**Kick-off: solar-powered construction-kit car**

An educational-toy brand that sells online wants a small car that children from eight up build by hand and run on sunlight alone. It ships as loose pieces by parcel. Returns come mostly from broken pieces and from cars that don't run first time. We plan for 50,000 cars a year.

**What it must do**
- Run on 1 V and 0.18 W of solar power in full sun, with nothing to charge or replace.
- Drive at 0.1 to 0.3 m/s on a level floor, and start on a 1:10 ramp.
- Let the child watch the drive work without reaching teeth or wires. The drive should also serve in other models.
- Look like a vehicle with a nose and a tail, parts of which can be re-posed by hand and stay put.

**Limits**
- Built up, in any pose: 260 mm long, 220 mm wide, 135 mm high, 150 g.
- Each piece as supplied fits a tray space of 130 x 60 x 40 mm.
- A child's hand presses down on the solar panel with 30 N.
- The packed kit survives drops from 0.8 m.
- It may stand in the sun at 50 °C.
- Toy safety to EN 71.

**What it must fit**
Our building system: 8.0 mm holes on a 10 mm grid, rods 10 mm square, and cross-shaped axles 7.8 mm over ribs 2 mm thick. Gears outside the drive are module 1. Joints that the child makes need no tools and take 15 to 40 N to push or pull.

**Who makes it**
We have a general toy factory with its own tool room, plastics, printing and packing. Our suppliers cover sheet metal, castings, springs, wire, turned and headed parts, rubber, textiles, wood and electronics.

**Design reasoning**

**What 0.18 W has to move**

At the 150 g limit the car weighs 1.47 N. A 1:10 ramp asks 0.15 N, and I allow 3% of the weight, 0.04 N, for rolling. On 43 mm wheels that is 0.19 N x 21.5 mm = 4.1 mN m at the driven axle. On the level it is about 1 mN m.

Two silicon cells of 25 x 22 mm catch 1.1 W in full sun. At 16% they give the 0.18 W, and in series they give 1 V. The panel is 54 x 24 mm, and the drive is built around it.

**One closed drive unit, at the front**

Separate motor, panel and gears would leave the child with wires and open teeth. I put them all in one clear pack, 60 x 30 mm in plan, with system studs on its sides and front so that it also plugs into other models. A tube at the back takes a free axle there. Set into the end walls, the tube and the front stud would each lie 3 mm off the 10 mm grid, so the tube stands out behind and the stud sits on a hollow 3 mm boss. At the front it puts about 60% of the weight on the driven wheels, by estimate. The tyres then need a friction of only 0.19 / (0.6 x 1.47) = 0.2 on the ramp. With the tail tilted back they carry less; at 40% they would need 0.32.

A motor lying along the car would need a worm or angled gears, and a worm locks the wheels when a child pushes the car. So the flat motor, 24.4 mm across, lies crosswise and all shafts are parallel.

**Gearing from 1,500 rpm**

The motor is a bought solar type, rated 0.65 mN m and 0.13 A stalled at 1 V, within the panel's 0.18 A. A single 8:36 pair gives 0.65 x 4.5 x 0.9 = 2.6 mN m, too little for the ramp, and 0.75 m/s, too fast. A single pair of 16.9:1 needs a gear wheel of 67.5 mm.

Two stages, 8:30 and 8:36 at module 0.5, give 16.9:1 on centres of 9.5 and 11 mm. Stalled torque is 0.65 x 16.9 x 0.82 = 9 mN m, and top speed is 89 rpm, or 0.2 m/s. The pinions have a profile shift of +0.4 and the wheels -0.4. This thickens the small pinions' roots and keeps the centres standard.

**The front axle under a child's hand**

A 2 mm shaft carries the output gear. An acetal sleeve is pressed on each end from outside, runs in a 6 mm hole in the wall and takes a 30 mm cross axle for the wheel.

A hand on the pack's edge, level with the front axle, puts 30 x (0.5 + 15 / 93.5) = 20 N on one wheel, 32 mm outside the middle of its bearing. In the shaft that is at most 20 x 32 / 0.785 = 815 MPa. Soft steel would bend, so the shaft is hardened 420 stainless, which yields above 1,300 MPa. The sleeve's 5.8 mm journal sees 20 x 32 / 19 = 34 MPa. Acetal yields at about 65 MPa, less at 50 °C, and the sharp shoulder beside the journal raises the stress, so it needs a radius and its own sum. As the shaft bends, the sleeves' inner ends settle into saddles in the casing, which then share the load.

**Why the pack hangs at an angle**

The chassis is two 11-hole rods, one on each side of the pack. Plugging all six side studs into them would be the stiffest joint. But the output axis lies 10 mm below the studs, so the 10 mm sleeve heads would turn hard against the rods: 10 - 5 - 5 = 0.

I use only the middle stud on each side and slope the pack 29° against the rods. The heads then clear them by 8 mm, and the wheelbase is 75 mm. The rods rise 14° to the nose and the panel dips 15°, which costs 3% under an overhead sun.

The price is a joint held by friction. I estimate a grip of some 200 N mm against about 20 from the car's weight. Under a hand the pack settles 2.2°, until its outer studs rest on the rods.

**A tail and nose that can be posed**

A 100 x 50 mm frame with two side rails stands on two quarter-circle rods. Each turns on one peg, so the tail tilts through 51°. A third curved rod on the pack's front stud carries two cross beams, and a three-hole rod on top stops these from turning. A flat strip turns on a peg at each beam's end.

In the middle of the curve's width, the curved rod's cross hole would lie 0.6 mm off the grid. On the grid it would leave only 0.4 mm of wall outside, so the rod bulges there and keeps almost 1 mm. The frame's lower edge then swings at √(10² + 20²) = 22.4 mm from its pivot and would clear the cover's flat top, 30 x sin 29° + 7.5 = 22.0 mm away. A ridge 1.5 mm high on the cover's back edge stops it.

**Joints for small hands**

Snap grooves in the holes would hold well, but they are undercuts in every mould. Instead every hole is plain, and pegs and studs are 0.025 mm oversize. Slit pegs have a bead 0.08 mm oversize, whose halves spring. I estimate 20 to 35 N per peg or stud. The tail's end rod and the frame each go on to two at once, 40 to 70 N if pushed straight, so these pairs need a lighter fit. The mould pins must be ground to suit.

The rear cross axle runs straight in the rods' holes with 0.2 mm of play. Two system gears, pushed on between the rods, keep it from sliding. Plugs in the rods serve as finger grips.

**Materials and moulds**

At 50,000 cars a year every plastic piece is injection moulded.
- **Rods, frame, strips and hubs:** ABS, which stays stiff at 50 °C. Pockets keep the walls thin enough to cool without sinks.
- **Pegs, axles and most gears:** acetal, which slides on ABS. The compound gear is PA6, so it runs against a different plastic.
- **Casing and cover:** polycarbonate, since acrylic is clear but too brittle for snap hooks.
- **Tyres:** TPE, stretched over the hubs.

The curved rod's diagonal hole is drilled, since our mould slides run only square to each other.

**Holding the motor through a parcel drop**

Screws would add parts and a step. The motor and the gear pin are pressed down into open cradles and slots, and two blades on the cover stand 0.1 mm above them. Two leads run from the panel's back through notches behind the motor, with their slack in a bay away from the teeth. No wire leaves the pack.

**Building and opening it**

In the factory the output shaft goes in first, then the sleeves from outside, the compound gear on its pin, and the motor. Each later gear rolls into mesh on its way down. The leads are soldered, the panel is glued into the cover, the cover snaps on, and each pack runs under a lamp before packing. A blade through the six wall slots frees the cover for repair.

The child adds one rod, the rear axle with its two gears, the other rod, and then the tail, nose and wheels. The wheels go on last.

**Check against the brief**

| Target | Verdict |
|---|---|
| 1 V, 0.18 W, nothing to charge | Met by the panel's rating; there is no store |
| 0.1 to 0.3 m/s | 0.2 unloaded, about 0.18 rolling; to be tested |
| Start on 1:10 | 9 mN m against 4.1; to be tested |
| Drive visible, teeth and wires covered | Met; the two open gears on the rear axle mesh with nothing |
| Drive serves in other models | Met: seven system studs |
| Poses stay put | To be tested: friction only |
| 260 x 220 x 135 mm in any pose | Met: 235 x 192 x 119 at the ends of travel |
| 150 g | 130 estimated; to be weighed |
| Tray 130 x 60 x 40 mm | Met: longest piece 111.5; pack 75 x 50 x 33 |
| 30 N on the panel | Plain shaft holds by calculation; its knurl and the journal's shoulder still to be worked out; sleeve sockets, front axles, wheels, casing, side studs, cover and cells to be tested; missed at the panel's front edge, where the car tips |
| 0.8 m drops, 50 °C, EN 71 | To be tested |
| System fit | Met for sizes and position: from the pack's middle studs the tube lies 30 mm back and the front stud's face 35 mm forward, which puts the next rod's first hole at 40; the curved rod's cross hole lies in line with its stud; the rear axle's gears are module 1 |
| Joints 15 to 40 N | Single joints to be tested; the tail's two pairs miss until eased |

**Weak spots**
- A rail bears only about 5 N at its tip. The frame normally tilts away at about 2 N, but against its stop a child can bend a rail. It needs more material beside its holes.
- In its forward pose the frame overhangs the rear cell by about 4 mm. Tilting it 10° back clears an overhead sun. Shaded, the panel still gives about 0.15 A; the ramp takes 0.13 x 4.1 / 9 = 0.06 A.
- A nose strip swung back, almost in line with the car, can brush a front tyre and brake it. Swung forward, its short end clears the tyre by less than 1 mm. The strips must sit at least 2 mm higher or be shorter.
- The panel's front edge lies 13 mm ahead of the front axle, so a hand that presses there tips the car on its nose. This stays open: the front wheels must move forward, or the nose needs a foot.
- There is no clutch, so a held wheel stalls the motor.

design.py (build123d, millimetres) builds the pieces and their assembly, and ends with product, the parts list, where each made piece names the folder of its shop programs. Its other words: bodies: what moves as one, the first standing still; joins: how the copies of a body hold; joints: a tree, each at 0 in the pose drawn; holds_by: the pair that keeps a setting, or hand, or load; stops: copies that meet at the end of a range; couples: gears, screws, belts and cables; rolls: how it runs on the floor; cables: drawn only; order: each copy with the way it comes from, and how far; show: about six seconds of the product at work; along: threaded on before the wire is fixed; yearly: how many are made in a year; spec: the ratings, loads, sizes and flows of such a product; drives: what moves each axis. Part 1 of 2:

FILE: design.py
"""Solar construction car: a pegged building-kit model with front-wheel drive from a clear solar power pack."""

from functools import cache
from math import acos, atan2, cos, degrees, pi, radians, sin, sqrt, tan

from build123d import *


# The building system
PITCH = 10
ROD = 10  # square section of rods and frame
STRIP_W, STRIP_T, STRIP_EDGE_R = 11.5, 3.5, 0.6  # flat strips
HOLE_D = 8
SEAT_D, SEAT_H = 8.5, 0.4  # recess for a peg's collar at each mouth of a hole
LAND_AT = 2.5  # a rod's hole is drafted this deep, and straight between
LEAD = 0.3  # lead-in of holes, pegs and shafts
EDGE_R, CORNER_R = 0.3, 0.5  # of rods and frame
# The kit is built and taken apart by hand, so its pieces hold by light friction, 20 to 35 N each.
# As in any building system, the moulds' pins and cavities are ground to suit these fits.
GRIP = 0.025  # pegs and studs are this much larger than their holes
SLIT_GRIP = 0.08  # the same for the bead on a slit end, whose halves spring
PEG_D, PEG_BORE = HOLE_D + GRIP, 5.2
PEG_BAND, PEG_WAIST_D = 2.8, 7.8  # a peg grips up to here from its collar, and again with its bead
BEAD_L, PEG_TIP_R = 1.3, 0.5
COLLAR_D = 8.4
STUD_L = 4.9  # two studs share one hole
SOCKET_L = 5.2
ROD_WALL = 1.15  # beside the pockets; thick enough to fill
RING_R, BARREL_R = 4.95, 5.1  # outside of the wall round an upright hole, and round a lying one
NOTCH_W, NOTCH_TIP = 3.2, 1.7  # three-cornered pockets between holes: width, and tip from the rod's middle
NOTCH_H, STRIP_NOTCH_H, POCKET_H = 4.2, 1.1, 3  # depths
DRAFT, CURVED_DRAFT = 0.55, 1
SLOPE = tan(radians(DRAFT))
CHASSIS_HOLES, RAIL_HOLES, STRIP_HOLES, DUAL_HOLES, SHORT_HOLES = 11, 11, 7, 5, 3
FRAME_HOLES, FRAME_ROWS = 10, 5
CURVE_R = 20  # centre line of the curved rod
CURVE_WALL, CURVE_POCKET_H = 1.05, 3.8
CURVE_EYE = (CURVE_R, ROD / 2)  # its cross hole, in line with the stud and half a pitch from that end
CUBE_ROOM = 8.5  # depth of the cube's socket
LONG_PEG, SHORT_PEG = (8, 6), (5, 6)  # each end, from the middle of the collar
SLIT_W, SLIT_L = 1.2, 5  # long pegs and grip plugs are slit at the end that goes in, so that it springs
PLUG_L, PLUG_TIP_D, PLUG_FLATS, PLUG_FLATS_FROM = 10, 7, 6, 4
PLUG_BORE, PLUG_CAP = 3.8, 1.5

# Axles, wheels and the gears that keep the rear axle in place
AXLE_D, AXLE_RIB, AXLE_BLEND = 7.8, 2, 0.8
AXLE_GRIP, RIB_PLAY = 0.02, 0.06  # gears and sleeves grip only the tips of an axle's ribs, hubs only their flanks
WHEEL_D, TYRE_W, SIDEWALL_R = 43, 7.5, 20.9
WHEEL_Y = 50.5  # outer sidewall from the car's middle
TREADS, TREAD_L, TREAD_W, TREAD_R = 18, 4, 3, 0.8
TYRE_WALL, TYRE_SHOULDER, TYRE_FLOOR = 1.6, 1.4, 1  # wall and floor of the boss
TYRE_GRIP, BOSS_GRIP = 0.4, 0.08  # the tyre is stretched over the hub's rim, and over its boss and tubes
HUB_BEAD, HUB_RAMP = 0.3, 0.4  # a bead round the rim keeps it on
HUB_D, HUB_DISH, HUB_WALL = 29, 3, 1.2
HUB_STEP_R, HUB_STEP = 12.6, 1.6
HUB_EYE_D = 10.8
HUB_BOSS_D, HUB_BOSS_L = 13, 6
HUB_HOLES, HUB_HOLE_R, HUB_HOLE_D, HUB_TUBE_D, HUB_TUBE_L = 3, 10, 4, 5.8, 2
HUB_RIB, HUB_BEND = 1, 1.4  # angle ribs that form the cross bore, and the radius of their corner
HUB_MARK_H = 0.25  # round pads between the holes
RED_MODULE, RED_TEETH = 1, 20
RED_HUB_D, RED_HUB_H, RED_SPUR_H, RED_BEVEL_H, RED_TIP_SCALE = 10, 1.5, 3, 3.5, 0.72
RED_DISH_D, RED_DISH_H, RED_CORE_D = 10.6, 1.5, 14.6
RED_LAND = 2  # its stiff hub grips over this length only, so that it slides along the axle by hand
END_PLAY = 0.2

# The power pack, about the axis of its middle studs; x toward the nose
PACK_BACK, PACK_FRONT, PACK_W = -28, 32, 30
PACK_RIM, PACK_BOTTOM, PACK_TOP = 4.5, -24, 7.5
PACK_WALL, PACK_CORNER = 1.5, 3
PACK_FRONT_R, PACK_BACK_R = 9, 8  # rounded bottom
SIDE_STUDS = (-2 * PITCH, 0, 2 * PITCH)
SHAFT_Z = -PITCH  # level of all shafts, the tube and the end stud
TUBE_X, TUBE_D, TUBE_BORE = -3 * PITCH, 10.6, 8.2
END_STUD_X, END_BOSS_D = 3.5 * PITCH, 9.4  # the end stud stands on a hollow boss, half a pitch short of the next hole
BEARING_D, BEARING_BOSS_D, BEARING_BOSS_H = 6, 9.4, 1
RIB_T, RIB_TOP, RIB_RUN = 1.2, -7.5, 5  # thickness, top, and run past a slot
SADDLE_Y, SADDLE_D = 7, 5.8  # each sleeve's inner end lies in a saddle, its second bearing under a hand's weight; the far one's y
SHAFT_SLOT, MOTOR_GAP = 2.2, (-6, 4.5)  # the output shaft's slot in the middle rib; the opening for the motor's boss, from its axis
CRADLE_H, CRADLE_GAP, CRADLE_Y = 0.3, 14, (3, 8)  # two ribs follow the motor's can: room behind and ahead of it, opening at the floor, places
MOTOR_GRIP, PIN_GRIP = 0.06, 0.04  # motor and gear pin are pressed down between straight cheeks
KEEPER_T, KEEPER_W, KEEPER_PLAY = 1.35, 3.6, 0.1  # two keepers on the cover hold them there
GUARD_TOP = 3.4  # the wall behind the motor grips the leads and keeps their slack from the gears
HOOK_W, HOOK_T, HOOK_BARB, HOOK_CATCH, HOOK_TIP = 4, 1, 0.45, -2, -3.5
HOOK_RECESS, HOOK_SPACING, HOOK_PLAY = 0.5, 22, 0.15  # the play lets every barb pass its window's edge
LIP_T, LIP_H, WINDOW_T, COVER_EDGE = 1, 0.8, 1.2, 1.5
RIDGE_X, RIDGE_T, RIDGE_W, RIDGE_H = -26.37, 1.2, 20, 1.5  # a ridge behind the panel stops the raised frame; x of its back
PANEL_L, PANEL_W, PANEL_T = 54, 24, 1.2
CELL_L, CELL_W, CELL_T, CELL_GAP = 25, 22, 0.2, 1.6
BUS_W, BUS_SPACING, FINGER_W, FINGER_PITCH, FINGERS = 0.7, 8.4, 0.12, 1.68, 12
PAD_D, PAD_X, PAD_Y = 3, -23, 3  # solder pads on the panel's back
LEAD_D, LEAD_BEND, LEAD_LOOPS = 0.8, 2.6, (-20, -17.5)  # each lead hangs in a loop at this x

# Drive: 8:30 and 8:36 make 16.9:1
MODULE, PINION_TEETH, COMPOUND_TEETH, OUTPUT_TEETH = 0.5, 8, 30, 36
SHIFT, PINION_TIP_D, BACKLASH = 0.4, 5.2, 0.1
OUTPUT_X = SIDE_STUDS[-1]
COMPOUND_X = OUTPUT_X - MODULE * (PINION_TEETH + OUTPUT_TEETH) / 2
MOTOR_X = COMPOUND_X - MODULE * (PINION_TEETH + COMPOUND_TEETH) / 2
FIRST_STAGE, SECOND_STAGE = COMPOUND_TEETH / PINION_TEETH, OUTPUT_TEETH / PINION_TEETH
SHAFT_D, SHAFT_L, SHAFT_GRIP, PIN_L, PIN_PLAY = 2, 26.4, 0.03, 12.8, 0.15
SHAFT_FLAT, PINION_GRIP, ROOT_R = 1.7, 0.02, 0.15  # a flat on the motor's shaft drives the pinion, whose thin wall is barely stretched
GEAR_W = 1.5
THRUST_D, THRUST_H = 3, 0.3  # a boss on the compound gear's pinion, and a ring on its wheel's back, alone touch the ribs
THRUST_RING_D, THRUST_RING_BORE, THRUST_RING_H = 6.8, 5.4, 0.7  # the gate's stub lies sunk inside this ring
GATE_WELL_D, GATE_WELL_H, GATE_R = 2.2, 0.4, 3.4  # the output gear's gate lies sunk in a well
PINION_Y, PINION_W, PINION_COLLAR = -3.6, 4.5, 1.1  # y: the end of each gear that is toward the motor
COMPOUND_Y, COMPOUND_L = -2, 6
OUTPUT_Y, OUTPUT_HUB_D, OUTPUT_HUB_L = -2.4, 6, 2
MOTOR_Y, MOTOR_D, MOTOR_L, MOTOR_CAP = -0.3, 24.4, 12.3, 2.5
MOTOR_BOSS_D, MOTOR_BOSS_H, MOTOR_BACK_H, MOTOR_SHAFT_L = 6, 1.2, 1.2, 9.5
TAG_X, TAG_Z, TAG_W, TAG_TOP = -5.3, (-4.3, -10.6), 2, 13.2  # the motor's solder tags
MOTOR_RPM, MOTOR_STALL, GEARING_YIELD = 1500, 0.00065, 0.82  # at 1 V; N m
JOURNAL_D, SLEEVE_IN, SLEEVE_OUT, SLEEVE_HEAD_D, SLEEVE_ARM, SLEEVE_VENT = 5.8, 6.2, 25, 10, 4, 1.2
SLEEVE_CORE_D = 7  # between the ribs of the head; its end is the shoulder
SLEEVE_SHOULDER = PACK_W / 2 + BEARING_BOSS_H + END_PLAY
FRONT_AXLE_END, REAR_AXLE_END = WHEEL_Y - HUB_DISH + 0.5, WHEEL_Y - HUB_DISH - 0.5
FRONT_AXLE_L, REAR_AXLE_L = 30, 2 * REAR_AXLE_END
RED_Y = PACK_W / 2 - END_PLAY  # the red gears' hubs run against the chassis rods
FLOOR_Z = SHAFT_Z - MOTOR_D / 2  # the motor stands on the casing's floor

# The build: holes of the chassis rods are counted from the rear axle
PIVOT_X, PLUG_X, PACK_X, CHASSIS_MID = 3 * PITCH, 5 * PITCH, 6 * PITCH, 4 * PITCH
CHASSIS_Y = (PACK_W + ROD) / 2
SUPPORT_Y = CHASSIS_Y + ROD
RAIL_Y = FRAME_HOLES * PITCH / 2
PACK_ANGLE, FRAME_ANGLE = 29, 53  # against the chassis rods
STRIP_ANGLES = (22, -36)
FRONT_WHEEL_ANGLE, REAR_WHEEL_ANGLE = 18, 300

LOW = (Align.CENTER, Align.CENTER, Align.MIN)
HIGH = (Align.CENTER, Align.CENTER, Align.MAX)


def facing(at, way):
    """A place whose z points along way."""
    return Plane(origin=at, z_dir=way).location


def turned(*outline):
    """A body of revolution about z from (radius, z) corners."""
    with BuildPart() as body:
        with BuildSketch(Plane.XZ):
            Polygon(*outline, align=None)
        revolve(axis=Axis.Z)
    return body.part


def mouth(land_at=LAND_AT):
    """Corners of a peg hole from z = 0 to the land that grips: the collar's seat, a lead-in and the draft."""
    r, start = HOLE_D / 2, SEAT_H + LEAD
    return [(SEAT_D / 2 + 0.02, 0), (SEAT_D / 2, SEAT_H), (r + 0.1, SEAT_H), *([(r + (land_at - start) * SLOPE, start)] if land_at > start else []), (r, land_at)]


@cache
def peg_hole(length=ROD, land_at=LAND_AT):
    """The system's one hole, about z = 0: a plain bore with a seat at each mouth."""
    half, side = length / 2, mouth(land_at)
    return turned((0, half), *[(r, half - z) for r, z in side], *[(r, z - half) for r, z in side[::-1]], (0, -half))


@cache
def socket(depth):
    """A blind peg hole that runs from z = 0 along +z."""
    r, waist = HOLE_D / 2, STUD_L - LEAD
    return turned((0, 0), *mouth(), (r, waist), (r - SLOPE * (depth - waist) - LEAD, depth), (0, depth))


@cache
def end_socket():
    """A peg hole in the end of a rod, which opens into the first hole; it runs from z = 0 along +z."""
    return turned((0, 0), *mouth(), (HOLE_D / 2, ROD / 2), (0, ROD / 2))


@cache
def stud():
    """A plain hollow peg moulded on a face at z = 0."""
    r, bore = PEG_D / 2, PEG_BORE / 2
    return turned((0, -LEAD), (r, -LEAD), (r, STUD_L - 2 * LEAD), (r - LEAD, STUD_L), (bore + 0.1, STUD_L), (bore, 0.2), (0, 0.2))


def notches(xs, y=0):
    """The pair of three-cornered pockets at each x between two holes."""
    edge = ROD / 2 - ROD_WALL
    with BuildSketch() as pockets:
        with Locations(*[Location((x, y), angle) for x in xs for angle in (0, 180)]):
            Polygon((0, NOTCH_TIP), (NOTCH_W / 2, edge), (-NOTCH_W / 2, edge), align=None)
    return pockets.sketch


def sunk(sketch, thickness, depth, draft=DRAFT):
    """Drafted pockets, sunk into the top and the bottom face alike."""
    with BuildPart() as pockets:
        with BuildSketch(Plane.XY.offset(-thickness / 2)):
            add(sketch)
        extrude(amount=depth, taper=draft)
        mirror(about=Plane.XY)
    return pockets.part


def row(count):
    """The x of each of count places on the grid, about 0."""
    return [(k - (count - 1) / 2) * PITCH for k in range(count)]


def cross(across, rib, blend=0):
    """The section of a cross axle, with a blend between its ribs."""
    with BuildSketch() as section:
        Rectangle(across, rib)
        Rectangle(rib, across)
        Circle(across / 2, mode=Mode.INTERSECT)
        if blend:
            fillet(section.vertices().sort_by_distance((0, 0, 0))[:4], blend)
    return section.sketch


def cross_bore(start, end, across=AXLE_D - AXLE_GRIP, rib=AXLE_RIB + RIB_PLAY, blend=AXLE_BLEND + 0.1):
    with BuildPart() as bore:
        with BuildSketch(Plane.XY.offset(start)):
            add(cross(across, rib, blend))
        extrude(amount=end - start)
    return bore.part


def cross_lead_in():
    """A shallow countersink at the mouth of a cross bore at z = 0; the bore runs along +z."""
    return turned((0, 0), (AXLE_D / 2 - 1, 0), (AXLE_RIB / 2, 2 * LEAD), (0, 2 * LEAD))


def teeth(module, count, shift=0, tip_d=None, blend=0):
    """A 20 degree involute outline with a tooth on +x."""
    pressure, pitch_r = radians(20), module * count / 2
    base_r, root_r = pitch_r * cos(pressure), pitch_r - module * (1.25 - shift)
    tip_r = tip_d / 2 if tip_d else pitch_r + module * (1 + shift)
    thickness = module * (pi / 2 + 2 * shift * tan(pressure) - BACKLASH)
    start_r = max(base_r, root_r)

    def flank(r):
        roll = acos(min(base_r / r, 1))
        angle = thickness / (2 * pitch_r) + tan(pressure) - pressure - tan(roll) + roll
        return r * cos(angle), r * sin(angle)

    with BuildSketch() as tooth:
        with BuildLine():
            side = ThreePointArc(*[flank(r) for r in (start_r, (start_r + tip_r) / 2, tip_r)])
            Line((0, 0), side @ 0)
            mirror(about=Plane.XZ)
            Line(side @ 1, ((side @ 1).X, -(side @ 1).Y))
        make_face()
    with BuildSketch() as outline:
        with PolarLocations(0, count):
            add(tooth.sketch)
        Circle(root_r)
        if blend:
            fillet(outline.vertices().sort_by_distance((0, 0, 0))[: 2 * count], blend)
    return outline.sketch


def shaft_bore(diameter, length):
    """A bore from z = 0 to length, with a lead-in at both ends."""
    r, lead = diameter / 2, LEAD / 2
    return turned((0, 0), (r + lead, 0), (r, LEAD), (r, length - LEAD), (r + lead, length), (0, length))


# Rods, frame and strips


def square_bar(holes, rows=1):
    with BuildPart() as bar:
        with BuildSketch():
            RectangleRounded(holes * PITCH, rows * PITCH, CORNER_R)
        extrude(amount=ROD / 2, taper=DRAFT)
        fillet(bar.faces().sort_by(Axis.Z)[-1].edges(), EDGE_R)
        mirror(about=Plane.XY)
    return bar.part


def make_chassis_rod():
    with BuildPart() as rod:
        add(square_bar(CHASSIS_HOLES))
        with GridLocations(PITCH, 0, CHASSIS_HOLES, 1):
            add(peg_hole(), mode=Mode.SUBTRACT)
        add(sunk(notches(row(CHASSIS_HOLES - 1)), ROD, NOTCH_H), mode=Mode.SUBTRACT)
    return rod.part


SHORT_ROD_ENDS = [facing((side * SHORT_HOLES * PITCH / 2, 0, 0), (-side, 0, 0)) for side in (-1, 1)]


def make_short_rod():
    """Three holes, and a socket in each end."""
    with BuildPart() as rod:
        add(square_bar(SHORT_HOLES))
        with GridLocations(PITCH, 0, SHORT_HOLES, 1):
            add(peg_hole(), mode=Mode.SUBTRACT)
        add(sunk(notches(row(SHORT_HOLES - 1)), ROD, NOTCH_H), mode=Mode.SUBTRACT)
        with Locations(*SHORT_ROD_ENDS):
            add(end_socket(), mode=Mode.SUBTRACT)
    return rod.part


DUAL_END = DUAL_HOLES * PITCH / 2
DUAL_UPRIGHT, DUAL_ACROSS = row(DUAL_HOLES)[::2], row(DUAL_HOLES)[1::2]


def make_dual_rod():
    """Holes that run in turn along z and along y; a socket at one end and a stud at the other."""
    across = [facing((x, 0, 0), (0, 1, 0)) for x in DUAL_ACROSS]
    with BuildSketch() as bays:
        with Locations(*[(x, 0) for x in DUAL_ACROSS]):
            Rectangle(2 * PITCH - ROD_WALL, ROD - 2 * ROD_WALL)
        with Locations(*[(x, 0) for x in DUAL_UPRIGHT]):
            Circle(RING_R, mode=Mode.SUBTRACT)
    with BuildPart() as pockets:
        add(sunk(bays.sketch, ROD, POCKET_H, CURVED_DRAFT))
        with Locations(*across):
            Cylinder(BARREL_R, ROD, mode=Mode.SUBTRACT)
    with BuildPart() as rod:
        add(square_bar(DUAL_HOLES))
        add(pockets.part, mode=Mode.SUBTRACT)
        with Locations(*across):
            add(peg_hole(), mode=Mode.SUBTRACT)
        with Locations(facing((DUAL_END, 0, 0), (1, 0, 0))):
            add(stud())
        with Locations(*[(x, 0, 0) for x in DUAL_UPRIGHT]):
            add(peg_hole(), mode=Mode.SUBTRACT)
        with Locations(facing((-DUAL_END, 0, 0), (1, 0, 0))):
            add(end_socket(), mode=Mode.SUBTRACT)
    return rod.part


FRAME_END, FRAME_BAR = FRAME_HOLES * PITCH / 2, row(FRAME_ROWS)[-1]
FRAME_POSTS = row(FRAME_ROWS)[1:-1]


@cache
def dimple():
    """A round pocket in the frame's end, down to the wall of the hole behind it."""
    with BuildPart() as pocket:
        with Locations(Rot(0, 90, 0)):
            Cylinder(HOLE_D / 2, POCKET_H, align=LOW)
        with Locations((ROD / 2, 0, 0)):
            Cylinder(RING_R - 0.02, ROD, mode=Mode.SUBTRACT)
    return pocket.part


def make_frame():
    """Two long bars and two short ones; sockets at one end, studs at the other."""
    bars = (-FRAME_BAR, FRAME_BAR)
    with BuildSketch() as window:
        RectangleRounded(2 * (FRAME_END - ROD), 2 * FRAME_BAR - ROD, CORNER_R)
    with BuildPart() as frame:
        add(square_bar(FRAME_HOLES, FRAME_ROWS))
        add(sunk(window.sketch, ROD, ROD / 2), mode=Mode.SUBTRACT)
        fillet([edge for face in frame.faces().filter_by(Plane.XY) for edge in face.inner_wires()[0].edges()], EDGE_R)
        with Locations(*[facing((FRAME_END, y, 0), (1, 0, 0)) for y in bars]):
            add(stud())
        with GridLocations(PITCH, 2 * FRAME_BAR, FRAME_HOLES, 2):
            add(peg_hole(), mode=Mode.SUBTRACT)
        with GridLocations(2 * FRAME_END - ROD, PITCH, 2, len(FRAME_POSTS)):
            add(peg_hole(), mode=Mode.SUBTRACT)
        for y in bars:
            add(sunk(notches(row(FRAME_HOLES - 1), y), ROD, NOTCH_H), mode=Mode.SUBTRACT)
        with Locations(*[facing((-FRAME_END, y, 0), (1, 0, 0)) for y in bars]):
            add(end_socket(), mode=Mode.SUBTRACT)
        with Locations(*[(-FRAME_END, y, 0) for y in FRAME_POSTS]):
            add(dimple(), mode=Mode.SUBTRACT)
    return frame.part


CURVE_MIDDLE = facing((CURVE_R * sqrt(0.5), CURVE_R * sqrt(0.5), 0), (1, 1, 0))
CURVE_SOCKET = facing((0, CURVE_R, 0), (1, 0, 0))
CURVE_STUD = facing((CURVE_R, 0, 0), (0, -1, 0))


def radial_seat(length):
    """The collar's seat in the outer mouth of the radial hole; its wall runs along x, with the slide that forms it."""
    with BuildPart() as seat:
        with BuildSketch(CURVE_MIDDLE * Pos(0, 0, ROD / 2 - SEAT_H)):
            Circle(SEAT_D / 2 + 0.1)
        extrude(amount=length, dir=(1, 0, 0))
    return seat.part


def curved_body():
    """A quarter circle: a stud and a cross hole at one end, a barrel half way, a socket at the other end."""
    outer, inner = CURVE_R + ROD / 2, CURVE_R - ROD / 2
    with BuildSketch() as bays:
        Circle(outer - CURVE_WALL)
        Circle(inner + CURVE_WALL, mode=Mode.SUBTRACT)
        with Locations((SOCKET_L + CURVE_WALL, CURVE_EYE[1] + 2)):
            Rectangle(outer, outer, align=Align.MIN, mode=Mode.INTERSECT)
        with Locations(CURVE_EYE):
            Circle(RING_R, mode=Mode.SUBTRACT)
    with BuildPart() as rod:
        with BuildSketch() as plan:
            Circle(outer)
            Circle(inner, mode=Mode.SUBTRACT)
            Rectangle(outer, outer, align=Align.MIN, mode=Mode.INTERSECT)
            fillet(plan.vertices(), CORNER_R)
        extrude(amount=ROD / 2, taper=CURVED_DRAFT)
        fillet(rod.faces().sort_by(Axis.Z)[-1].edges(), EDGE_R)
        mirror(about=Plane.XY)
        with Locations(CURVE_SOCKET):
            add(turned((0, SEAT_H + LEAD), (RING_R + 0.03, SEAT_H + LEAD), (RING_R + 0.03, SOCKET_L), (HOLE_D / 2, SOCKET_L + CURVE_WALL), (0, SOCKET_L + CURVE_WALL)))  # the socket's wall
        add(sunk(bays.sketch, ROD, CURVE_POCKET_H, CURVED_DRAFT), mode=Mode.SUBTRACT)
        with Locations(CURVE_MIDDLE * Pos(0, 0, -0.4)):
            Cylinder(RING_R, ROD - 1.3 * CURVE_WALL)
        with Locations(CURVE_EYE):
            add(turned((0, -ROD / 2), (RING_R - 0.45, -ROD / 2), (RING_R - 0.08, 0.4 - ROD / 2), (RING_R, 0), (RING_R - 0.08, ROD / 2 - 0.4), (RING_R - 0.45, ROD / 2), (0, ROD / 2)))  # bulges out as the cross hole's outer wall
        with Locations(CURVE_STUD):
            add(stud())
        with Locations(CURVE_EYE):
            add(peg_hole(), mode=Mode.SUBTRACT)
        with Locations(CURVE_SOCKET):
            add(socket(SOCKET_L), mode=Mode.SUBTRACT)
        add(radial_seat(ROD), mode=Mode.SUBTRACT)
    return rod.part


def make_curved_rod():
    """Slides run only square to each other, so the radial hole and its lead-in are drilled"""
    r, floor = HOLE_D / 2, ROD / 2 - SEAT_H
    with BuildPart() as rod:
        add(curved_body())
        with Locations(CURVE_MIDDLE):
            add(turned((0, floor), (r + LEAD / 2, floor), (r, floor - LEAD / 2), (r, -ROD), (0, -ROD)), mode=Mode.SUBTRACT)
    return rod.part


def make_end_cube():
    """Caps a curved rod's stud; its socket opens at z = 0."""
    with BuildPart() as cube:
        with BuildSketch():
            RectangleRounded(ROD, ROD, CORNER_R)
        extrude(amount=ROD, taper=DRAFT)
        fillet(cube.faces().sort_by(Axis.Z)[-1].edges(), EDGE_R)
        add(socket(CUBE_ROOM), mode=Mode.SUBTRACT)
    return cube.part


def flat_strip(holes):
    with BuildPart() as strip:
        with BuildSketch():
            SlotCenterToCenter((holes - 1) * PITCH, STRIP_W)
        extrude(amount=STRIP_T / 2, both=True)
        fillet(strip.edges().filter_by(Plane.XY), STRIP_EDGE_R)
        with GridLocations(PITCH, 0, holes, 1):
            add(peg_hole(STRIP_T, SEAT_H + LEAD), mode=Mode.SUBTRACT)
        add(sunk(notches(row(holes - 1)), STRIP_T, STRIP_NOTCH_H), mode=Mode.SUBTRACT)
    return strip.part


def make_rail():
    """The legs beside its holes bear about 5 N at the tip; the frame tilts away at about 2 N there."""
    return flat_strip(RAIL_HOLES)


def make_nose_strip():
    return flat_strip(STRIP_HOLES)


# Pegs


def peg_end(length, way, grip=GRIP):
    """Corners of one end of a peg, from its collar outward: a band that grips, a waist, and a bead at the tip."""
    band, waist, bead = PEG_D / 2, PEG_WAIST_D / 2, (HOLE_D + grip) / 2
    side = [(COLLAR_D / 2, SEAT_H), (band, SEAT_H), (band, PEG_BAND), (waist, PEG_BAND + LEAD), (waist, length - BEAD_L - LEAD), (bead, length - BEAD_L), (bead, length)]
    return [(r, way * z) for r, z in side]


def slit(length):
    """Parts the lower end of a peg into two springy halves."""
    with BuildPart() as gap:
        with BuildSketch(Plane.YZ):
            Polygon((-SLIT_W / 2 - 0.1, -length), (SLIT_W / 2 + 0.1, -length), (SLIT_W / 2, SLIT_L - length), (-SLIT_W / 2, SLIT_L - length), align=None)
        extrude(amount=ROD / 2, both=True)
    return gap.part


def peg(below, above, lower_grip):
    bore = PEG_BORE / 2
    with BuildPart() as body:
        with BuildSketch(Plane.XZ) as section:
            Polygon((bore, 0), (bore + below * SLOPE, -below), *peg_end(below, -1, lower_grip)[::-1], *peg_end(above, 1), (bore + above * SLOPE, above), align=None)
            levels = section.vertices().group_by(Axis.Y)
            fillet([tip.sort_by(Axis.X)[-1] for tip in (levels[0], levels[-1])], PEG_TIP_R)
        revolve(axis=Axis.Z)
    return body.part


def make_long_peg():
    """Its long end passes a strip and springs against the hole of the rod below. In a rod alone it is a friction pivot."""
    with BuildPart() as body:
        add(peg(*LONG_PEG, SLIT_GRIP))
        add(slit(LONG_PEG[0]), mode=Mode.SUBTRACT)
    return body.part


def make_short_peg():
    return peg(*SHORT_PEG, GRIP)


def make_grip_plug():
    """A peg below the collar, and a tapered finger grip with two flats above it."""
    below, bore = LONG_PEG[1], PLUG_BORE / 2
    with BuildPart() as plug:
        with BuildSketch(Plane.XZ) as section:
            Polygon((0, PLUG_L - PLUG_CAP), (bore - 0.2, PLUG_L - PLUG_CAP), (bore, 0), (PEG_BORE / 2, -below), *peg_end(below, -1, SLIT_GRIP)[::-1], (COLLAR_D / 2, SEAT_H),
                    (PEG_D / 2, 2 * SEAT_H), (PLUG_TIP_D / 2, PLUG_L - LEAD), (PLUG_TIP_D / 2 - LEAD, PLUG_L), (0, PLUG_L), align=None)
            fillet(section.vertices().group_by(Axis.Y)[0].sort_by(Axis.X)[-1], PEG_TIP_R)
        revolve(axis=Axis.Z)
        with BuildSketch(Plane.XZ):
            Polygon((COLLAR_D / 2, SEAT_H + 0.2), (COLLAR_D / 2, PLUG_L), (PLUG_FLATS / 2 - 0.1, PLUG_L), (PLUG_FLATS / 2, PLUG_FLATS_FROM), align=None)
            mirror(about=Plane.YZ)
        extrude(amount=ROD, both=True, mode=Mode.SUBTRACT)
        add(slit(below), mode=Mode.SUBTRACT)
    return plug.part


# Axles and wheels


def cross_axle(length):
    r = AXLE_D / 2
    with BuildPart() as axle:
        extrude(cross(AXLE_D, AXLE_RIB, AXLE_BLEND), amount=length / 2, both=True)
        add(turned((0, -length / 2), (r - 0.6, -length / 2), (r + 0.4, 1 - length / 2), (r + 0.4, length / 2 - 1), (r - 0.6, length / 2), (0, length / 2)), mode=Mode.INTERSECT)
    return axle.part


def make_rear_axle():
    return cross_axle(REAR_AXLE_L)


def make_front_axle():
    return cross_axle(FRONT_AXLE_L)


HUB_BACK, HUB_FOOT = -HUB_DISH - HUB_WALL, -HUB_DISH - HUB_BOSS_L


def hub_windows():
    """The four quarters of the hub's eye, between the angle ribs."""
    with BuildSketch() as windows:
        Circle(HUB_EYE_D / 2)
        add(cross(2 * HUB_EYE_D, AXLE_RIB + 2 * HUB_RIB, HUB_BEND - HUB_RIB), mode=Mode.SUBTRACT)
    return windows.sketch


def rim_bead(r):
    """Corners of the bead round the hub's rim, and of its groove in the tyre, from the back outward."""
    return [(r + height, k * HUB_RAMP - HUB_STEP) for k, height in ((-2, 0), (-1, HUB_BEAD), (1, HUB_BEAD), (2, 0))]


def make_hub():
    """A dished face with a cross bore between four angle ribs; z = 0 is the wheel's outer side."""
    rim, boss, tube = HUB_D / 2, HUB_BOSS_D / 2, HUB_TUBE_D / 2
    with BuildPart() as hub:
        with BuildSketch(Plane.XZ) as section:
            Polygon((0, HUB_FOOT), (boss - 0.1 - LEAD, HUB_FOOT), (boss - 0.1, HUB_FOOT + LEAD), (boss, HUB_BACK), (rim - 0.1, HUB_BACK), *rim_bead(rim), (rim, 0), (rim - 1, 0), (rim - HUB_WALL, -HUB_STEP),
                    (HUB_STEP_R + 0.2, -HUB_STEP), (HUB_STEP_R, -HUB_DISH), (0, -HUB_DISH), align=None)
            fillet(section.vertices().group_by(Axis.Y)[-1], 0.4)
        revolve(axis=Axis.Z)
        with Locations((0, 0, HUB_BACK)), PolarLocations(HUB_HOLE_R, HUB_HOLES):
            add(turned((0, 0), (tube, 0), (tube - 0.05, LEAD - HUB_TUBE_L), (tube - 0.05 - LEAD, -HUB_TUBE_L), (0, -HUB_TUBE_L)))
        with Locations((0, 0, -HUB_DISH)), PolarLocations(HUB_HOLE_R, HUB_HOLES):
            Cone(HUB_HOLE_D / 2 - 0.05, HUB_HOLE_D / 2, HUB_WALL + HUB_TUBE_L, align=HIGH, mode=Mode.SUBTRACT)
        with Locations((0, 0, -HUB_DISH)), PolarLocations(HUB_HOLE_R, HUB_HOLES, 180 / HUB_HOLES):
            Cylinder(HUB_HOLE_D / 2, HUB_MARK_H, align=LOW)
        add(cross_bore(HUB_FOOT, -HUB_DISH, HUB_EYE_D, AXLE_RIB - AXLE_GRIP, HUB_BEND), mode=Mode.SUBTRACT)
        with Locations((0, 0, HUB_FOOT)):
            add(cross_lead_in(), mode=Mode.SUBTRACT)
        with Locations((0, 0, (HUB_FOOT - HUB_DISH) / 2)):
            add(sunk(hub_windows(), HUB_BOSS_L, HUB_BOSS_L / 2), mode=Mode.SUBTRACT)
    return hub.part


def tread_notch():
    """A round-cornered notch in the tread on +x, about a sidewall at z = 0."""
    with BuildPart() as notch:
        with BuildSketch(Plane.YZ):
            RectangleRounded(TREAD_L, 2 * TREAD_W, TREAD_R)
        extrude(amount=WHEEL_D / 2 + 1)
        Cylinder(SIDEWALL_R, 3 * TREAD_W, rotation=(0, 0, 180), mode=Mode.SUBTRACT)
    return notch.part


def make_tyre():
    """A hollow tread ring with a web and a boss that take the hub, whose three tubes drive it; two staggered rows of notches."""
    tread, rim, boss, tube = WHEEL_D / 2, (HUB_D - TYRE_GRIP) / 2, (HUB_BOSS_D - BOSS_GRIP) / 2, (HUB_TUBE_D - BOSS_GRIP) / 2
    eye = AXLE_D / 2 + END_PLAY
    web, foot = HUB_BACK - TYRE_WALL, HUB_FOOT - TYRE_FLOOR
    with BuildPart() as tyre:
        with BuildSketch(Plane.XZ):
            Polygon((rim + LEAD, 0), (rim, -LEAD), *rim_bead(rim)[::-1], (rim - 0.1, HUB_BACK), (boss + LEAD, HUB_BACK), (boss, HUB_BACK - LEAD), (boss - 0.1, HUB_FOOT), (eye, HUB_FOOT), (eye, foot),
                    (boss + 0.8, foot), (boss + 0.9, web), (rim, web), (rim + 0.2, 1 - TYRE_W), (rim + TYRE_WALL - 0.2, 1 - TYRE_W), (rim + TYRE_WALL, -TYRE_WALL),
                    (SIDEWALL_R - TYRE_WALL - 0.2, -TYRE_WALL), (SIDEWALL_R - TYRE_WALL, -TYRE_W), (SIDEWALL_R - 0.4, -TYRE_W), (tread - 0.1, TYRE_SHOULDER - TYRE_W), (tread, -TYRE_W / 2),
                    (tread - 0.1, -TYRE_SHOULDER), (SIDEWALL_R - 0.4, 0), align=None)
        revolve(axis=Axis.Z)
        with Locations((0, 0, HUB_BACK)), PolarLocations(HUB_HOLE_R, HUB_HOLES):
            add(turned((0, 0), (tube + LEAD, 0), (tube, -LEAD), (tube - 0.04, -TYRE_WALL), (0, -TYRE_WALL)), mode=Mode.SUBTRACT)
        for z, start in ((0, 0), (-TYRE_W, 180 / TREADS)):
            with Locations((0, 0, z)), PolarLocations(0, TREADS, start):
                add(tread_notch(), mode=Mode.SUBTRACT)
    return tyre.part


def make_red_gear():
    """The system's small gear: spur teeth that run out as bevel teeth; z = 0 is the end of its hub."""
    outline = teeth(RED_MODULE, RED_TEETH)
    spur_top = RED_HUB_H + RED_SPUR_H
    top = spur_top + RED_BEVEL_H
    with BuildPart() as gear:
        with BuildSketch(Plane.XY.offset(RED_HUB_H)):
            add(outline)
        extrude(amount=RED_SPUR_H)
        for z, size in ((spur_top, 1), (top, RED_TIP_SCALE)):
            with BuildSketch(Plane.XY.offset(z)):
                add(outline)
                scale(by=size)
        loft(ruled=True)
        with Locations((0, 0, RED_HUB_H)):
            Cone(RED_CORE_D / 2, RED_CORE_D / 2 - 0.6, RED_SPUR_H, align=LOW, mode=Mode.SUBTRACT)  # cored from behind
        Cone(RED_HUB_D / 2, RED_HUB_D / 2 + 0.1, spur_top, align=LOW)
        with Locations((0, 0, top)):
            Cone(RED_DISH_D / 2 - 0.3, RED_DISH_D / 2, RED_DISH_H, align=HIGH, mode=Mode.SUBTRACT)
        add(cross_bore(0, RED_LAND), mode=Mode.SUBTRACT)
        add(cross_bore(RED_LAND, top, AXLE_D + RIB_PLAY), mode=Mode.SUBTRACT)
        with Locations(facing((0, 0, top - RED_DISH_H), (0, 0, -1))):
            add(cross_lead_in(), mode=Mode.SUBTRACT)
    return gear.part


# The power pack

PACK_MID, PACK_L = (PACK_BACK + PACK_FRONT) / 2, PACK_FRONT - PACK_BACK
HOOKS = [  # on the outside of the wall, x outward
    *[Location((PACK_MID + x, side * PACK_W / 2, 0), side * 90) for x in (-HOOK_SPACING / 2, HOOK_SPACING / 2) for side in (-1, 1)],
    Location((PACK_FRONT, 0, 0), 0),
    Location((PACK_BACK, 0, 0), 180),
]
CASING_STUDS = [*[facing((x, side * PACK_W / 2, 0), (0, side, 0)) for x in SIDE_STUDS for side in (-1, 1)], facing((END_STUD_X, 0, SHAFT_Z), (1, 0, 0))]
PIN_RIBS = (COMPOUND_Y - COMPOUND_L - THRUST_RING_H - END_PLAY - RIB_T / 2, COMPOUND_Y + END_PLAY + RIB_T / 2)
PIN_Y = MOTOR_Y - 0.1  # the gear pin lies between the motor's face and the near wall
LEAD_Z = SHAFT_Z + TAG_TOP - 0.6


def pack_plan(inset):
    with BuildSketch() as plan:
        with Locations((PACK_MID, 0)):
            RectangleRounded(PACK_L - 2 * inset, PACK_W - 2 * inset, max(PACK_CORNER - inset, 0.5))
    return plan.sketch


def pack_side(inset, bottom):
    """The casing seen from the side, less inset; under the tube its back steps forward."""
    step = TUBE_X + TUBE_D / 2 - PACK_WALL + inset
    front = PACK_FRONT - inset
    with BuildSketch() as side:
        Polygon((PACK_BACK, PACK_RIM), (PACK_BACK, SHAFT_Z), (step, SHAFT_Z), (step + 0.3, bottom), (front, bottom), (front, PACK_RIM), align=None)
        back_corner, front_corner = side.vertices().group_by(Axis.Y)[0].sort_by(Axis.X)
        fillet(front_corner, PACK_FRONT_R - inset)
        fillet(side.vertices().sort_by_distance(back_corner.center())[0], PACK_BACK_R - inset)
        with Locations((TUBE_X, SHAFT_Z)):
            Circle(TUBE_D / 2, mode=Mode.SUBTRACT if inset else Mode.ADD)
    return side.sketch


@cache
def casing_room():
    """The inside of the casing, without its ribs."""
    with BuildPart() as room:
        with BuildSketch(Plane(origin=(0, 0, PACK_RIM), x_dir=(1, 0, 0), z_dir=(0, 0, -1))):
            add(pack_plan(PACK_WALL))
        extrude(amount=PACK_RIM - PACK_BOTTOM, taper=DRAFT)
        with BuildSketch(Plane.XZ):
            add(pack_side(PACK_WALL, FLOOR_Z))
        extrude(amount=PACK_W, both=True, mode=Mode.INTERSECT)
    return room.part


def rib(x0, x1, y0, y1, top=RIB_TOP):
    """A drafted rib on the casing's floor, by its sizes at the top."""
    height = top - FLOOR_Z + 0.5
    with BuildPart() as wall:
        with BuildSketch(Plane.XY.offset(top - height)):
            with Locations(((x0 + x1) / 2, (y0 + y1) / 2)):
                Rectangle(x1 - x0 + 2 * height * SLOPE, y1 - y0 + 2 * height * SLOPE)
        extrude(amount=height, taper=DRAFT)
    return wall.part


def slot(x, z, width, top=RIB_TOP):
    """A round seat about (x, z) with straight cheeks and a lead-in at a rib's top; nothing overhangs it."""
    half = width / 2
    with BuildSketch() as opening:
        with BuildLine():
            Polyline((x - half, z), (x - half, top - 2 * LEAD), (x - half - LEAD, top), (x + half + LEAD, top), (x + half, top - 2 * LEAD), (x + half, z))
            ThreePointArc((x + half, z), (x, z - half), (x - half, z))
        make_face()
    return opening.sketch


def slotted(wall, *slots):
    """A rib that runs along x, less its slots."""
    with BuildPart() as support:
        add(wall)
        with BuildSketch(Plane.XZ):
            for x, width in slots:
                add(slot(x, SHAFT_Z, width))
        extrude(amount=PACK_W, both=True, mode=Mode.SUBTRACT)
    return support.part


def casing_ribs():
    """The motor's pocket with two cradles, the slotted supports of gear pin and output shaft, the sleeves' saddles and the leads' guard."""
    wall, half = PACK_W / 2 - 1, RIB_T / 2
    behind, ahead = MOTOR_X - MOTOR_D / 2 - CRADLE_H, MOTOR_X + MOTOR_D / 2 + CRADLE_H
    gap_back, gap_front = (MOTOR_X + x for x in MOTOR_GAP)
    (near, middle), end = PIN_RIBS, OUTPUT_X + RIB_RUN
    pin, saddle, can = (COMPOUND_X, SHAFT_D - PIN_GRIP), (OUTPUT_X, SADDLE_D), (MOTOR_X, MOTOR_D - MOTOR_GRIP)
    with BuildPart() as ribs:
        add(rib(behind - RIB_T - 0.1, behind - 0.1, -wall, wall, GUARD_TOP))
        with BuildSketch(Plane.YZ):
            for tag in TAG_Z:
                add(slot(MOTOR_Y - tag, LEAD_Z, LEAD_D, GUARD_TOP))
        extrude(amount=PACK_BACK, mode=Mode.SUBTRACT)
        add(rib(behind - half, gap_back, middle - half, middle + half))
        add(rib(ahead, ahead + RIB_T, middle, wall))
        add(slotted(rib(gap_front, end, near - half, near + half), pin, saddle))
        add(slotted(rib(gap_front, end, middle - half, middle + half), pin, (OUTPUT_X, SHAFT_SLOT)))
        add(slotted(rib(ahead + half, end, SADDLE_Y - half, SADDLE_Y + half), saddle))
        for y in CRADLE_Y:
            add(slotted(rib(behind - half, MOTOR_X - CRADLE_GAP / 2, y - half, y + half), can))
            add(slotted(rib(MOTOR_X + CRADLE_GAP / 2, ahead + half, y - half, y + half), can))
    return ribs.part


def hook_recess():
    """The groove that a hook slides down in, inside the wall."""
    with BuildPart() as recess:
        with BuildSketch(Plane(origin=(HOOK_RECESS - PACK_WALL, 0, PACK_RIM), x_dir=(1, 0, 0), z_dir=(0, 0, -1))):
            Rectangle(PACK_WALL, HOOK_W + 0.8, align=(Align.MAX, Align.CENTER))
        extrude(amount=PACK_RIM - HOOK_TIP + 0.2, taper=DRAFT)
    return recess.part


def hook_window():
    """The slot through the wall that a barb springs into."""
    with BuildPart() as window:
        with Locations((0, 0, HOOK_CATCH + HOOK_PLAY)):
            Box(PACK_WALL - HOOK_RECESS + 0.2, HOOK_W + 0.4, HOOK_CATCH + HOOK_PLAY - HOOK_TIP + 0.2, align=(Align.MAX, Align.CENTER, Align.MAX))
    return window.part


def make_casing():
    half, bore = PACK_W / 2, TUBE_BORE / 2
    with BuildPart() as casing:
        with BuildSketch(Plane.XZ):
            add(pack_side(0, PACK_BOTTOM))
        extrude(amount=half, both=True)
        with BuildSketch(Plane.XY.offset(PACK_BOTTOM)):
            add(pack_plan(0))
        extrude(amount=PACK_RIM - PACK_BOTTOM, mode=Mode.INTERSECT)
        with Locations(facing((TUBE_X, 0, SHAFT_Z), (0, 1, 0))):
            Cylinder(TUBE_D / 2, PACK_W)  # takes a free axle in other builds
        with Locations((TUBE_X, 0, SHAFT_Z)):
            Box(PACK_BACK + PACK_CORNER + 0.5 - TUBE_X, PACK_W, TUBE_D / 2 + 0.1, align=(Align.MIN, Align.CENTER, Align.MIN))  # fills the gap above the tube, so that the back slide can leave
        add(casing_room(), mode=Mode.SUBTRACT)
        add(casing_ribs())
        with Locations(facing((TUBE_X, 0, SHAFT_Z), (0, 1, 0))):
            add(turned((0, -half), (bore + 0.16, -half), (bore, 0), (bore + 0.16, half), (0, half)), mode=Mode.SUBTRACT)
        with Locations(facing((PACK_FRONT, 0, SHAFT_Z), (1, 0, 0))):
            Cone(END_BOSS_D / 2 + 0.05, END_BOSS_D / 2, END_STUD_X - PACK_FRONT, align=LOW)
        with Locations(*CASING_STUDS):
            add(stud())
        with Locations(facing((PACK_FRONT, 0, SHAFT_Z), (1, 0, 0))):
            Cone(PEG_BORE / 2 - 0.1, PEG_BORE / 2 - 0.05, END_STUD_X - PACK_FRONT + LEAD, align=LOW, mode=Mode.SUBTRACT)  # the end stud's bore runs on through its boss
        with Locations(*[facing((OUTPUT_X, side * half, SHAFT_Z), (0, side, 0)) for side in (-1, 1)]):
            Cylinder(BEARING_BOSS_D / 2, BEARING_BOSS_H, align=LOW)
            add(turned((0, -2), (BEARING_D / 2, -2), (BEARING_D / 2, BEARING_BOSS_H - LEAD), (BEARING_D / 2 + LEAD, BEARING_BOSS_H), (0, BEARING_BOSS_H)), mode=Mode.SUBTRACT)
        with Locations(*HOOKS):
            add(hook_recess(), mode=Mode.SUBTRACT)
            add(hook_window(), mode=Mode.SUBTRACT)
    return casing.part


HOOK_FACE = HOOK_RECESS - PACK_WALL - 0.1  # outer face of a hook's arm, from the outside of the wall
PANEL_TOP = PACK_TOP - WINDOW_T


def hook():
    """A tapered arm with an outward barb and a 22 degree lead-in."""
    with BuildPart() as arm:
        with BuildSketch(Plane.XZ):
            Polygon((HOOK_FACE - HOOK_T - 0.1, PACK_RIM), (HOOK_FACE - HOOK_T + 0.1, HOOK_TIP), (HOOK_FACE, HOOK_TIP), (HOOK_FACE + HOOK_BARB, HOOK_CATCH - 0.4),
                    (HOOK_FACE + HOOK_BARB, HOOK_CATCH), (HOOK_FACE, HOOK_CATCH), (HOOK_FACE, PACK_RIM), align=None)
        extrude(amount=HOOK_W / 2, both=True)
    return arm.part


def keeper(x, side, foot):
    """A drafted blade from the cover's window down along a side wall, ending just over foot."""
    height = PANEL_TOP - foot - KEEPER_PLAY
    with BuildPart() as blade:
        with BuildSketch(Plane(origin=(x, side * (PANEL_W / 2 + 0.05 + KEEPER_T / 2), PANEL_TOP), x_dir=(1, 0, 0), z_dir=(0, 0, -1))):
            Rectangle(KEEPER_W, KEEPER_T)
        extrude(amount=height, taper=DRAFT)
    return blade.part


def make_cover():
    with BuildPart() as cover:
        with BuildSketch(Plane.XY.offset(PACK_RIM)):
            add(pack_plan(0))
        extrude(amount=PACK_TOP - PACK_RIM, taper=1)
        fillet(cover.faces().sort_by(Axis.Z)[-1].edges(), COVER_EDGE)
        with BuildSketch(Plane.XY.offset(PACK_TOP - LEAD)):
            with Locations((RIDGE_X, 0)):
                Rectangle(RIDGE_T, RIDGE_W, align=(Align.MIN, Align.CENTER))
        extrude(amount=LEAD + RIDGE_H, taper=1)
        fillet(cover.faces().sort_by(Axis.Z)[-1].edges(), EDGE_R)
        with BuildSketch(Plane.XY.offset(PACK_RIM)):
            add(pack_plan(PACK_WALL + 0.1))
        extrude(amount=-LIP_H)
        with BuildSketch(Plane.XY.offset(PACK_RIM - LIP_H)):
            add(pack_plan(PACK_WALL + LIP_T))
        extrude(amount=PANEL_TOP - PACK_RIM + LIP_H, taper=1, mode=Mode.SUBTRACT)
        with Locations(*HOOKS):
            add(hook())
        add(keeper(MOTOR_X, 1, SHAFT_Z + MOTOR_BOSS_D / 2))  # over the motor's back boss
        add(keeper(COMPOUND_X + SHAFT_D / 2 - KEEPER_W / 2, -1, SHAFT_Z + SHAFT_D / 2))  # over the gear pin's end, clear of the hook
    return cover.part


def cell_outlines():
    with BuildSketch() as cells:
        with GridLocations(CELL_L + CELL_GAP, 0, 2, 1):
            Rectangle(CELL_L, CELL_W)
    return cells.sketch


def grid_lines():
    """Two bus bars and the fine collector lines on each cell."""
    with BuildSketch() as lines:
        with GridLocations(CELL_L + CELL_GAP, BUS_SPACING, 2, 2):
            Rectangle(CELL_L, BUS_W)
        with GridLocations(CELL_L + CELL_GAP, FINGER_PITCH, 2, FINGERS):
            Rectangle(CELL_L, FINGER_W)
    return lines.sketch


PADS = [(PAD_X - PACK_MID, side * PAD_Y, -PANEL_T) for side in (-1, 1)]


def make_panel():
    """The solar panel's backing; its face is z = 0."""
    with BuildPart() as panel:
        with BuildSketch():
            RectangleRounded(PANEL_L, PANEL_W, 0.8)
        extrude(amount=-PANEL_T)
        extrude(cell_outlines(), amount=CELL_T, dir=(0, 0, -1), mode=Mode.SUBTRACT)
        with Locations(*PADS):
            Cylinder(PAD_D / 2, 0.1, align=LOW, mode=Mode.SUBTRACT)
    return panel.part


def make_cells():
    with BuildPart() as cells:
        extrude(cell_outlines(), amount=CELL_T, dir=(0, 0, -1))
        extrude(grid_lines(), amount=CELL_T / 2, dir=(0, 0, -1), mode=Mode.SUBTRACT)
    return cells.part


def make_conductors():
    with BuildPart() as conductors:
        extrude(grid_lines(), amount=CELL_T / 2, dir=(0, 0, -1))
        with Locations(*PADS):
            Cylinder(PAD_D / 2, 0.1, align=LOW)
    return conductors.part


def make_motor():
    """Flat solar motor, size 300: its front is z = 0, and its tags point to +y."""
    with BuildPart() as motor:
        Cylinder(MOTOR_D / 2, MOTOR_L - MOTOR_CAP, align=HIGH)
        fillet(motor.faces().sort_by(Axis.Z)[-1].edges(), 0.9)
        Cylinder(MOTOR_D / 2 - 0.3, MOTOR_L, align=HIGH)
        Cylinder(MOTOR_BOSS_D / 2, MOTOR_BOSS_H, align=LOW)
        Cylinder(MOTOR_BOSS_D / 2, MOTOR_L + MOTOR_BACK_H, align=HIGH)
        with Locations(*[(TAG_X, TAG_TOP, z) for z in TAG_Z]):
            Box(TAG_W, 4, 0.4, align=(Align.CENTER, Align.MAX, Align.CENTER))
        with Locations((0, 0, MOTOR_BOSS_H)):
            Cylinder(SHAFT_D / 2 + 0.02, MOTOR_L, align=HIGH, mode=Mode.SUBTRACT)
    return motor.part


def steel_rod(start, end):
    with BuildPart() as rod:
        with Locations((0, 0, start)):
            Cylinder(SHAFT_D / 2, end - start, align=LOW)
        chamfer(rod.edges().filter_by(GeomType.CIRCLE), 0.2)
    return rod.part


def make_motor_shaft():
    """The step of its flat stops the pinion."""
    with BuildPart() as shaft:
        add(steel_rod(MOTOR_BOSS_H - MOTOR_L + 0.1, MOTOR_SHAFT_L))
        with Locations((SHAFT_FLAT - SHAFT_D / 2, 0, MOTOR_Y - PINION_Y)):
            Box(SHAFT_D, SHAFT_D, MOTOR_SHAFT_L, align=(Align.MIN, Align.CENTER, Align.MIN), mode=Mode.SUBTRACT)
    return shaft.part


def make_gear_pin():
    return steel_rod(0, PIN_L)


def make_output_shaft():
    """Knurled under the gear and both sleeves."""
    return steel_rod(-SHAFT_L / 2, SHAFT_L / 2)


def pinion_teeth():
    return teeth(MODULE, PINION_TEETH, SHIFT, PINION_TIP_D, ROOT_R)


def make_pinion():
    length = PINION_COLLAR + PINION_W
    with BuildPart() as bore:
        add(shaft_bore(SHAFT_D - PINION_GRIP, length))
        with Locations((SHAFT_FLAT - SHAFT_D / 2, 0, 0)):
            Box(SHAFT_D, 2 * SHAFT_D, length, align=(Align.MIN, Align.CENTER, Align.MIN), mode=Mode.SUBTRACT)
    with BuildPart() as pinion:
        Cylinder(PINION_TIP_D / 2 + 0.05, PINION_COLLAR, align=LOW)
        with BuildSketch(Plane.XY.offset(PINION_COLLAR)):
            add(pinion_teeth())
        extrude(amount=PINION_W)
        add(bore.part, mode=Mode.SUBTRACT)
    return pinion.part


def make_compound_gear():
    with BuildPart() as gear:
        Cylinder(THRUST_D / 2, THRUST_H, align=LOW)
        with BuildSketch(Plane.XY.offset(THRUST_H)):
            add(pinion_teeth())
        extrude(amount=COMPOUND_L - GEAR_W - THRUST_H)
        with BuildSketch(Plane.XY.offset(COMPOUND_L - GEAR_W)):
            add(teeth(MODULE, COMPOUND_TEETH, -SHIFT), rotation=180 / COMPOUND_TEETH)
        extrude(amount=GEAR_W)
        with Locations((0, 0, COMPOUND_L)):
            add(turned((THRUST_RING_BORE / 2 - 0.1, 0), (THRUST_RING_D / 2 + 0.1, 0), (THRUST_RING_D / 2, THRUST_RING_H), (THRUST_RING_BORE / 2, THRUST_RING_H)))
        add(shaft_bore(SHAFT_D + PIN_PLAY, COMPOUND_L), mode=Mode.SUBTRACT)
    return gear.part

def make_output_gear():
    with BuildPart() as gear:
        Cone(OUTPUT_HUB_D / 2 - 0.05, OUTPUT_HUB_D / 2, OUTPUT_HUB_L, align=LOW)
        with BuildSketch(Plane.XY.offset(OUTPUT_HUB_L)):
            add(teeth(MODULE, OUTPUT_TEETH, -SHIFT), rotation=180 / OUTPUT_TEETH)
        extrude(amount=GEAR_W)
        with Locations((GATE_R, 0, OUTPUT_HUB_L + GEAR_W)):
            Cone(GATE_WELL_D / 2 - 0.1, GATE_WELL_D / 2, GATE_WELL_H, align=HIGH, mode=Mode.SUBTRACT)
        add(shaft_bore(SHAFT_D - SHAFT_GRIP, OUTPUT_HUB_L + GEAR_W), mode=Mode.SUBTRACT)
    return gear.part


def make_sleeve():
    """A journal and a ribbed head with a cross socket; z is measured from the pack's middle."""
    floor, bore = FRONT_AXLE_END - FRONT_AXLE_L, (SHAFT_D - SHAFT_GRIP) / 2
    tip = JOURNAL_D / 2 - SLOPE * (SLEEVE_SHOULDER - SLEEVE_IN)
    with BuildPart() as sleeve:
        add(turned((0, SLEEVE_IN), (tip - LEAD, SLEEVE_IN), (tip, SLEEVE_IN + LEAD), (JOURNAL_D / 2, SLEEVE_SHOULDER), (0, SLEEVE_SHOULDER)))
        with BuildSketch(Plane.XY.offset(SLEEVE_SHOULDER)):
            add(cross(SLEEVE_HEAD_D, SLEEVE_ARM))
        extrude(amount=SLEEVE_OUT - SLEEVE_SHOULDER, taper=DRAFT)
        with Locations((0, 0, SLEEVE_SHOULDER)):
            Cone(SLEEVE_CORE_D / 2, SLEEVE_CORE_D / 2 - 0.15, SLEEVE_OUT - SLEEVE_SHOULDER, align=LOW)
        add(cross_bore(floor, SLEEVE_OUT), mode=Mode.SUBTRACT)
        with Locations(facing((0, 0, SLEEVE_OUT), (0, 0, -1))):
            add(cross_lead_in(), mode=Mode.SUBTRACT)
        add(turned((0, SLEEVE_IN), (bore + LEAD, SLEEVE_IN), (bore, SLEEVE_IN + LEAD), (bore, SHAFT_L / 2), (SLEEVE_VENT / 2 + 0.05, SHAFT_L / 2),
                   (SLEEVE_VENT / 2, SLEEVE_SHOULDER), (SLEEVE_VENT / 2, floor), (0, floor)), mode=Mode.SUBTRACT)
    return sleeve.part


# Where things stand. The chassis rods rise toward the nose by just so much that all four wheels are on the floor.

FRONT_AXLE = (Pos(PACK_X, 0, 0) * Rot(0, PACK_ANGLE, 0) * Pos(OUTPUT_X, 0, SHAFT_Z)).position
CHASSIS = Pos(0, 0, WHEEL_D / 2) * Rot(0, degrees(atan2(FRONT_AXLE.Z, FRONT_AXLE.X)), 0)
PACK = CHASSIS * Pos(PACK_X, 0, 0) * Rot(0, PACK_ANGLE, 0)
PIVOT = CHASSIS * Pos(PIVOT_X, 0, 0)
ARC = PIVOT * Rot(0, FRAME_ANGLE, 0) * Pos(CURVE_EYE[1], 0, CURVE_EYE[0])  # centre of the supports' curve
DECK = ARC * Pos(-CURVE_R - FRAME_BAR, 0, ROD)  # middle of the raised frame's top face
NOSE_ARC = PACK * Pos(END_STUD_X, 0, SHAFT_Z + CURVE_R)
NOSE = NOSE_ARC * Pos(CURVE_EYE[0], 0, 0)  # middle of the nose beam's top face
SIDES = (-1, 1)  # near, far
NOSE_PEG_Y = ROD / 2 + DUAL_END - DUAL_UPRIGHT[0]
ACROSS = Rot(90, 0, 0)  # lays a piece's z toward the near side


def outward(side):
    """Lays a piece's z toward that side."""
    return Rot(-90 * side, 0, 0)


def on_shaft(x, y):
    return PACK * Pos(x, y, SHAFT_Z) * ACROSS


def front(side, y):
    return PACK * Pos(OUTPUT_X, side * y, SHAFT_Z) * Rot(0, -FRONT_WHEEL_ANGLE, 0) * outward(side)


def rear(side, y):
    return CHASSIS * Pos(0, side * y, 0) * Rot(0, -REAR_WHEEL_ANGLE, 0) * outward(side)


def curve(centre, x_dir, y_dir):
    return centre * Plane(origin=(0, 0, 0), x_dir=x_dir, z_dir=Vector(x_dir).cross(Vector(y_dir))).location


WHEELS = [place(side, WHEEL_Y) for place in (front, rear) for side in SIDES]
SUPPORTS = [curve(ARC * Pos(0, side * SUPPORT_Y, 0), (0, 0, -1), (-1, 0, 0)) for side in SIDES]
PANEL = PACK * Pos(PACK_MID, 0, PANEL_TOP)
MOTOR = on_shaft(MOTOR_X, MOTOR_Y)

if __name__ == "__main__":
    chassis_rod, dual_rod, curved_rod, end_cube = make_chassis_rod(), make_dual_rod(), make_curved_rod(), make_end_cube()
    rail, nose_strip, long_peg, short_peg, grip_plug = make_rail(), make_nose_strip(), make_long_peg(), make_short_peg(), make_grip_plug()
    sleeve, front_axle, hub, tyre, red_gear = make_sleeve(), make_front_axle(), make_hub(), make_tyre(), make_red_gear()
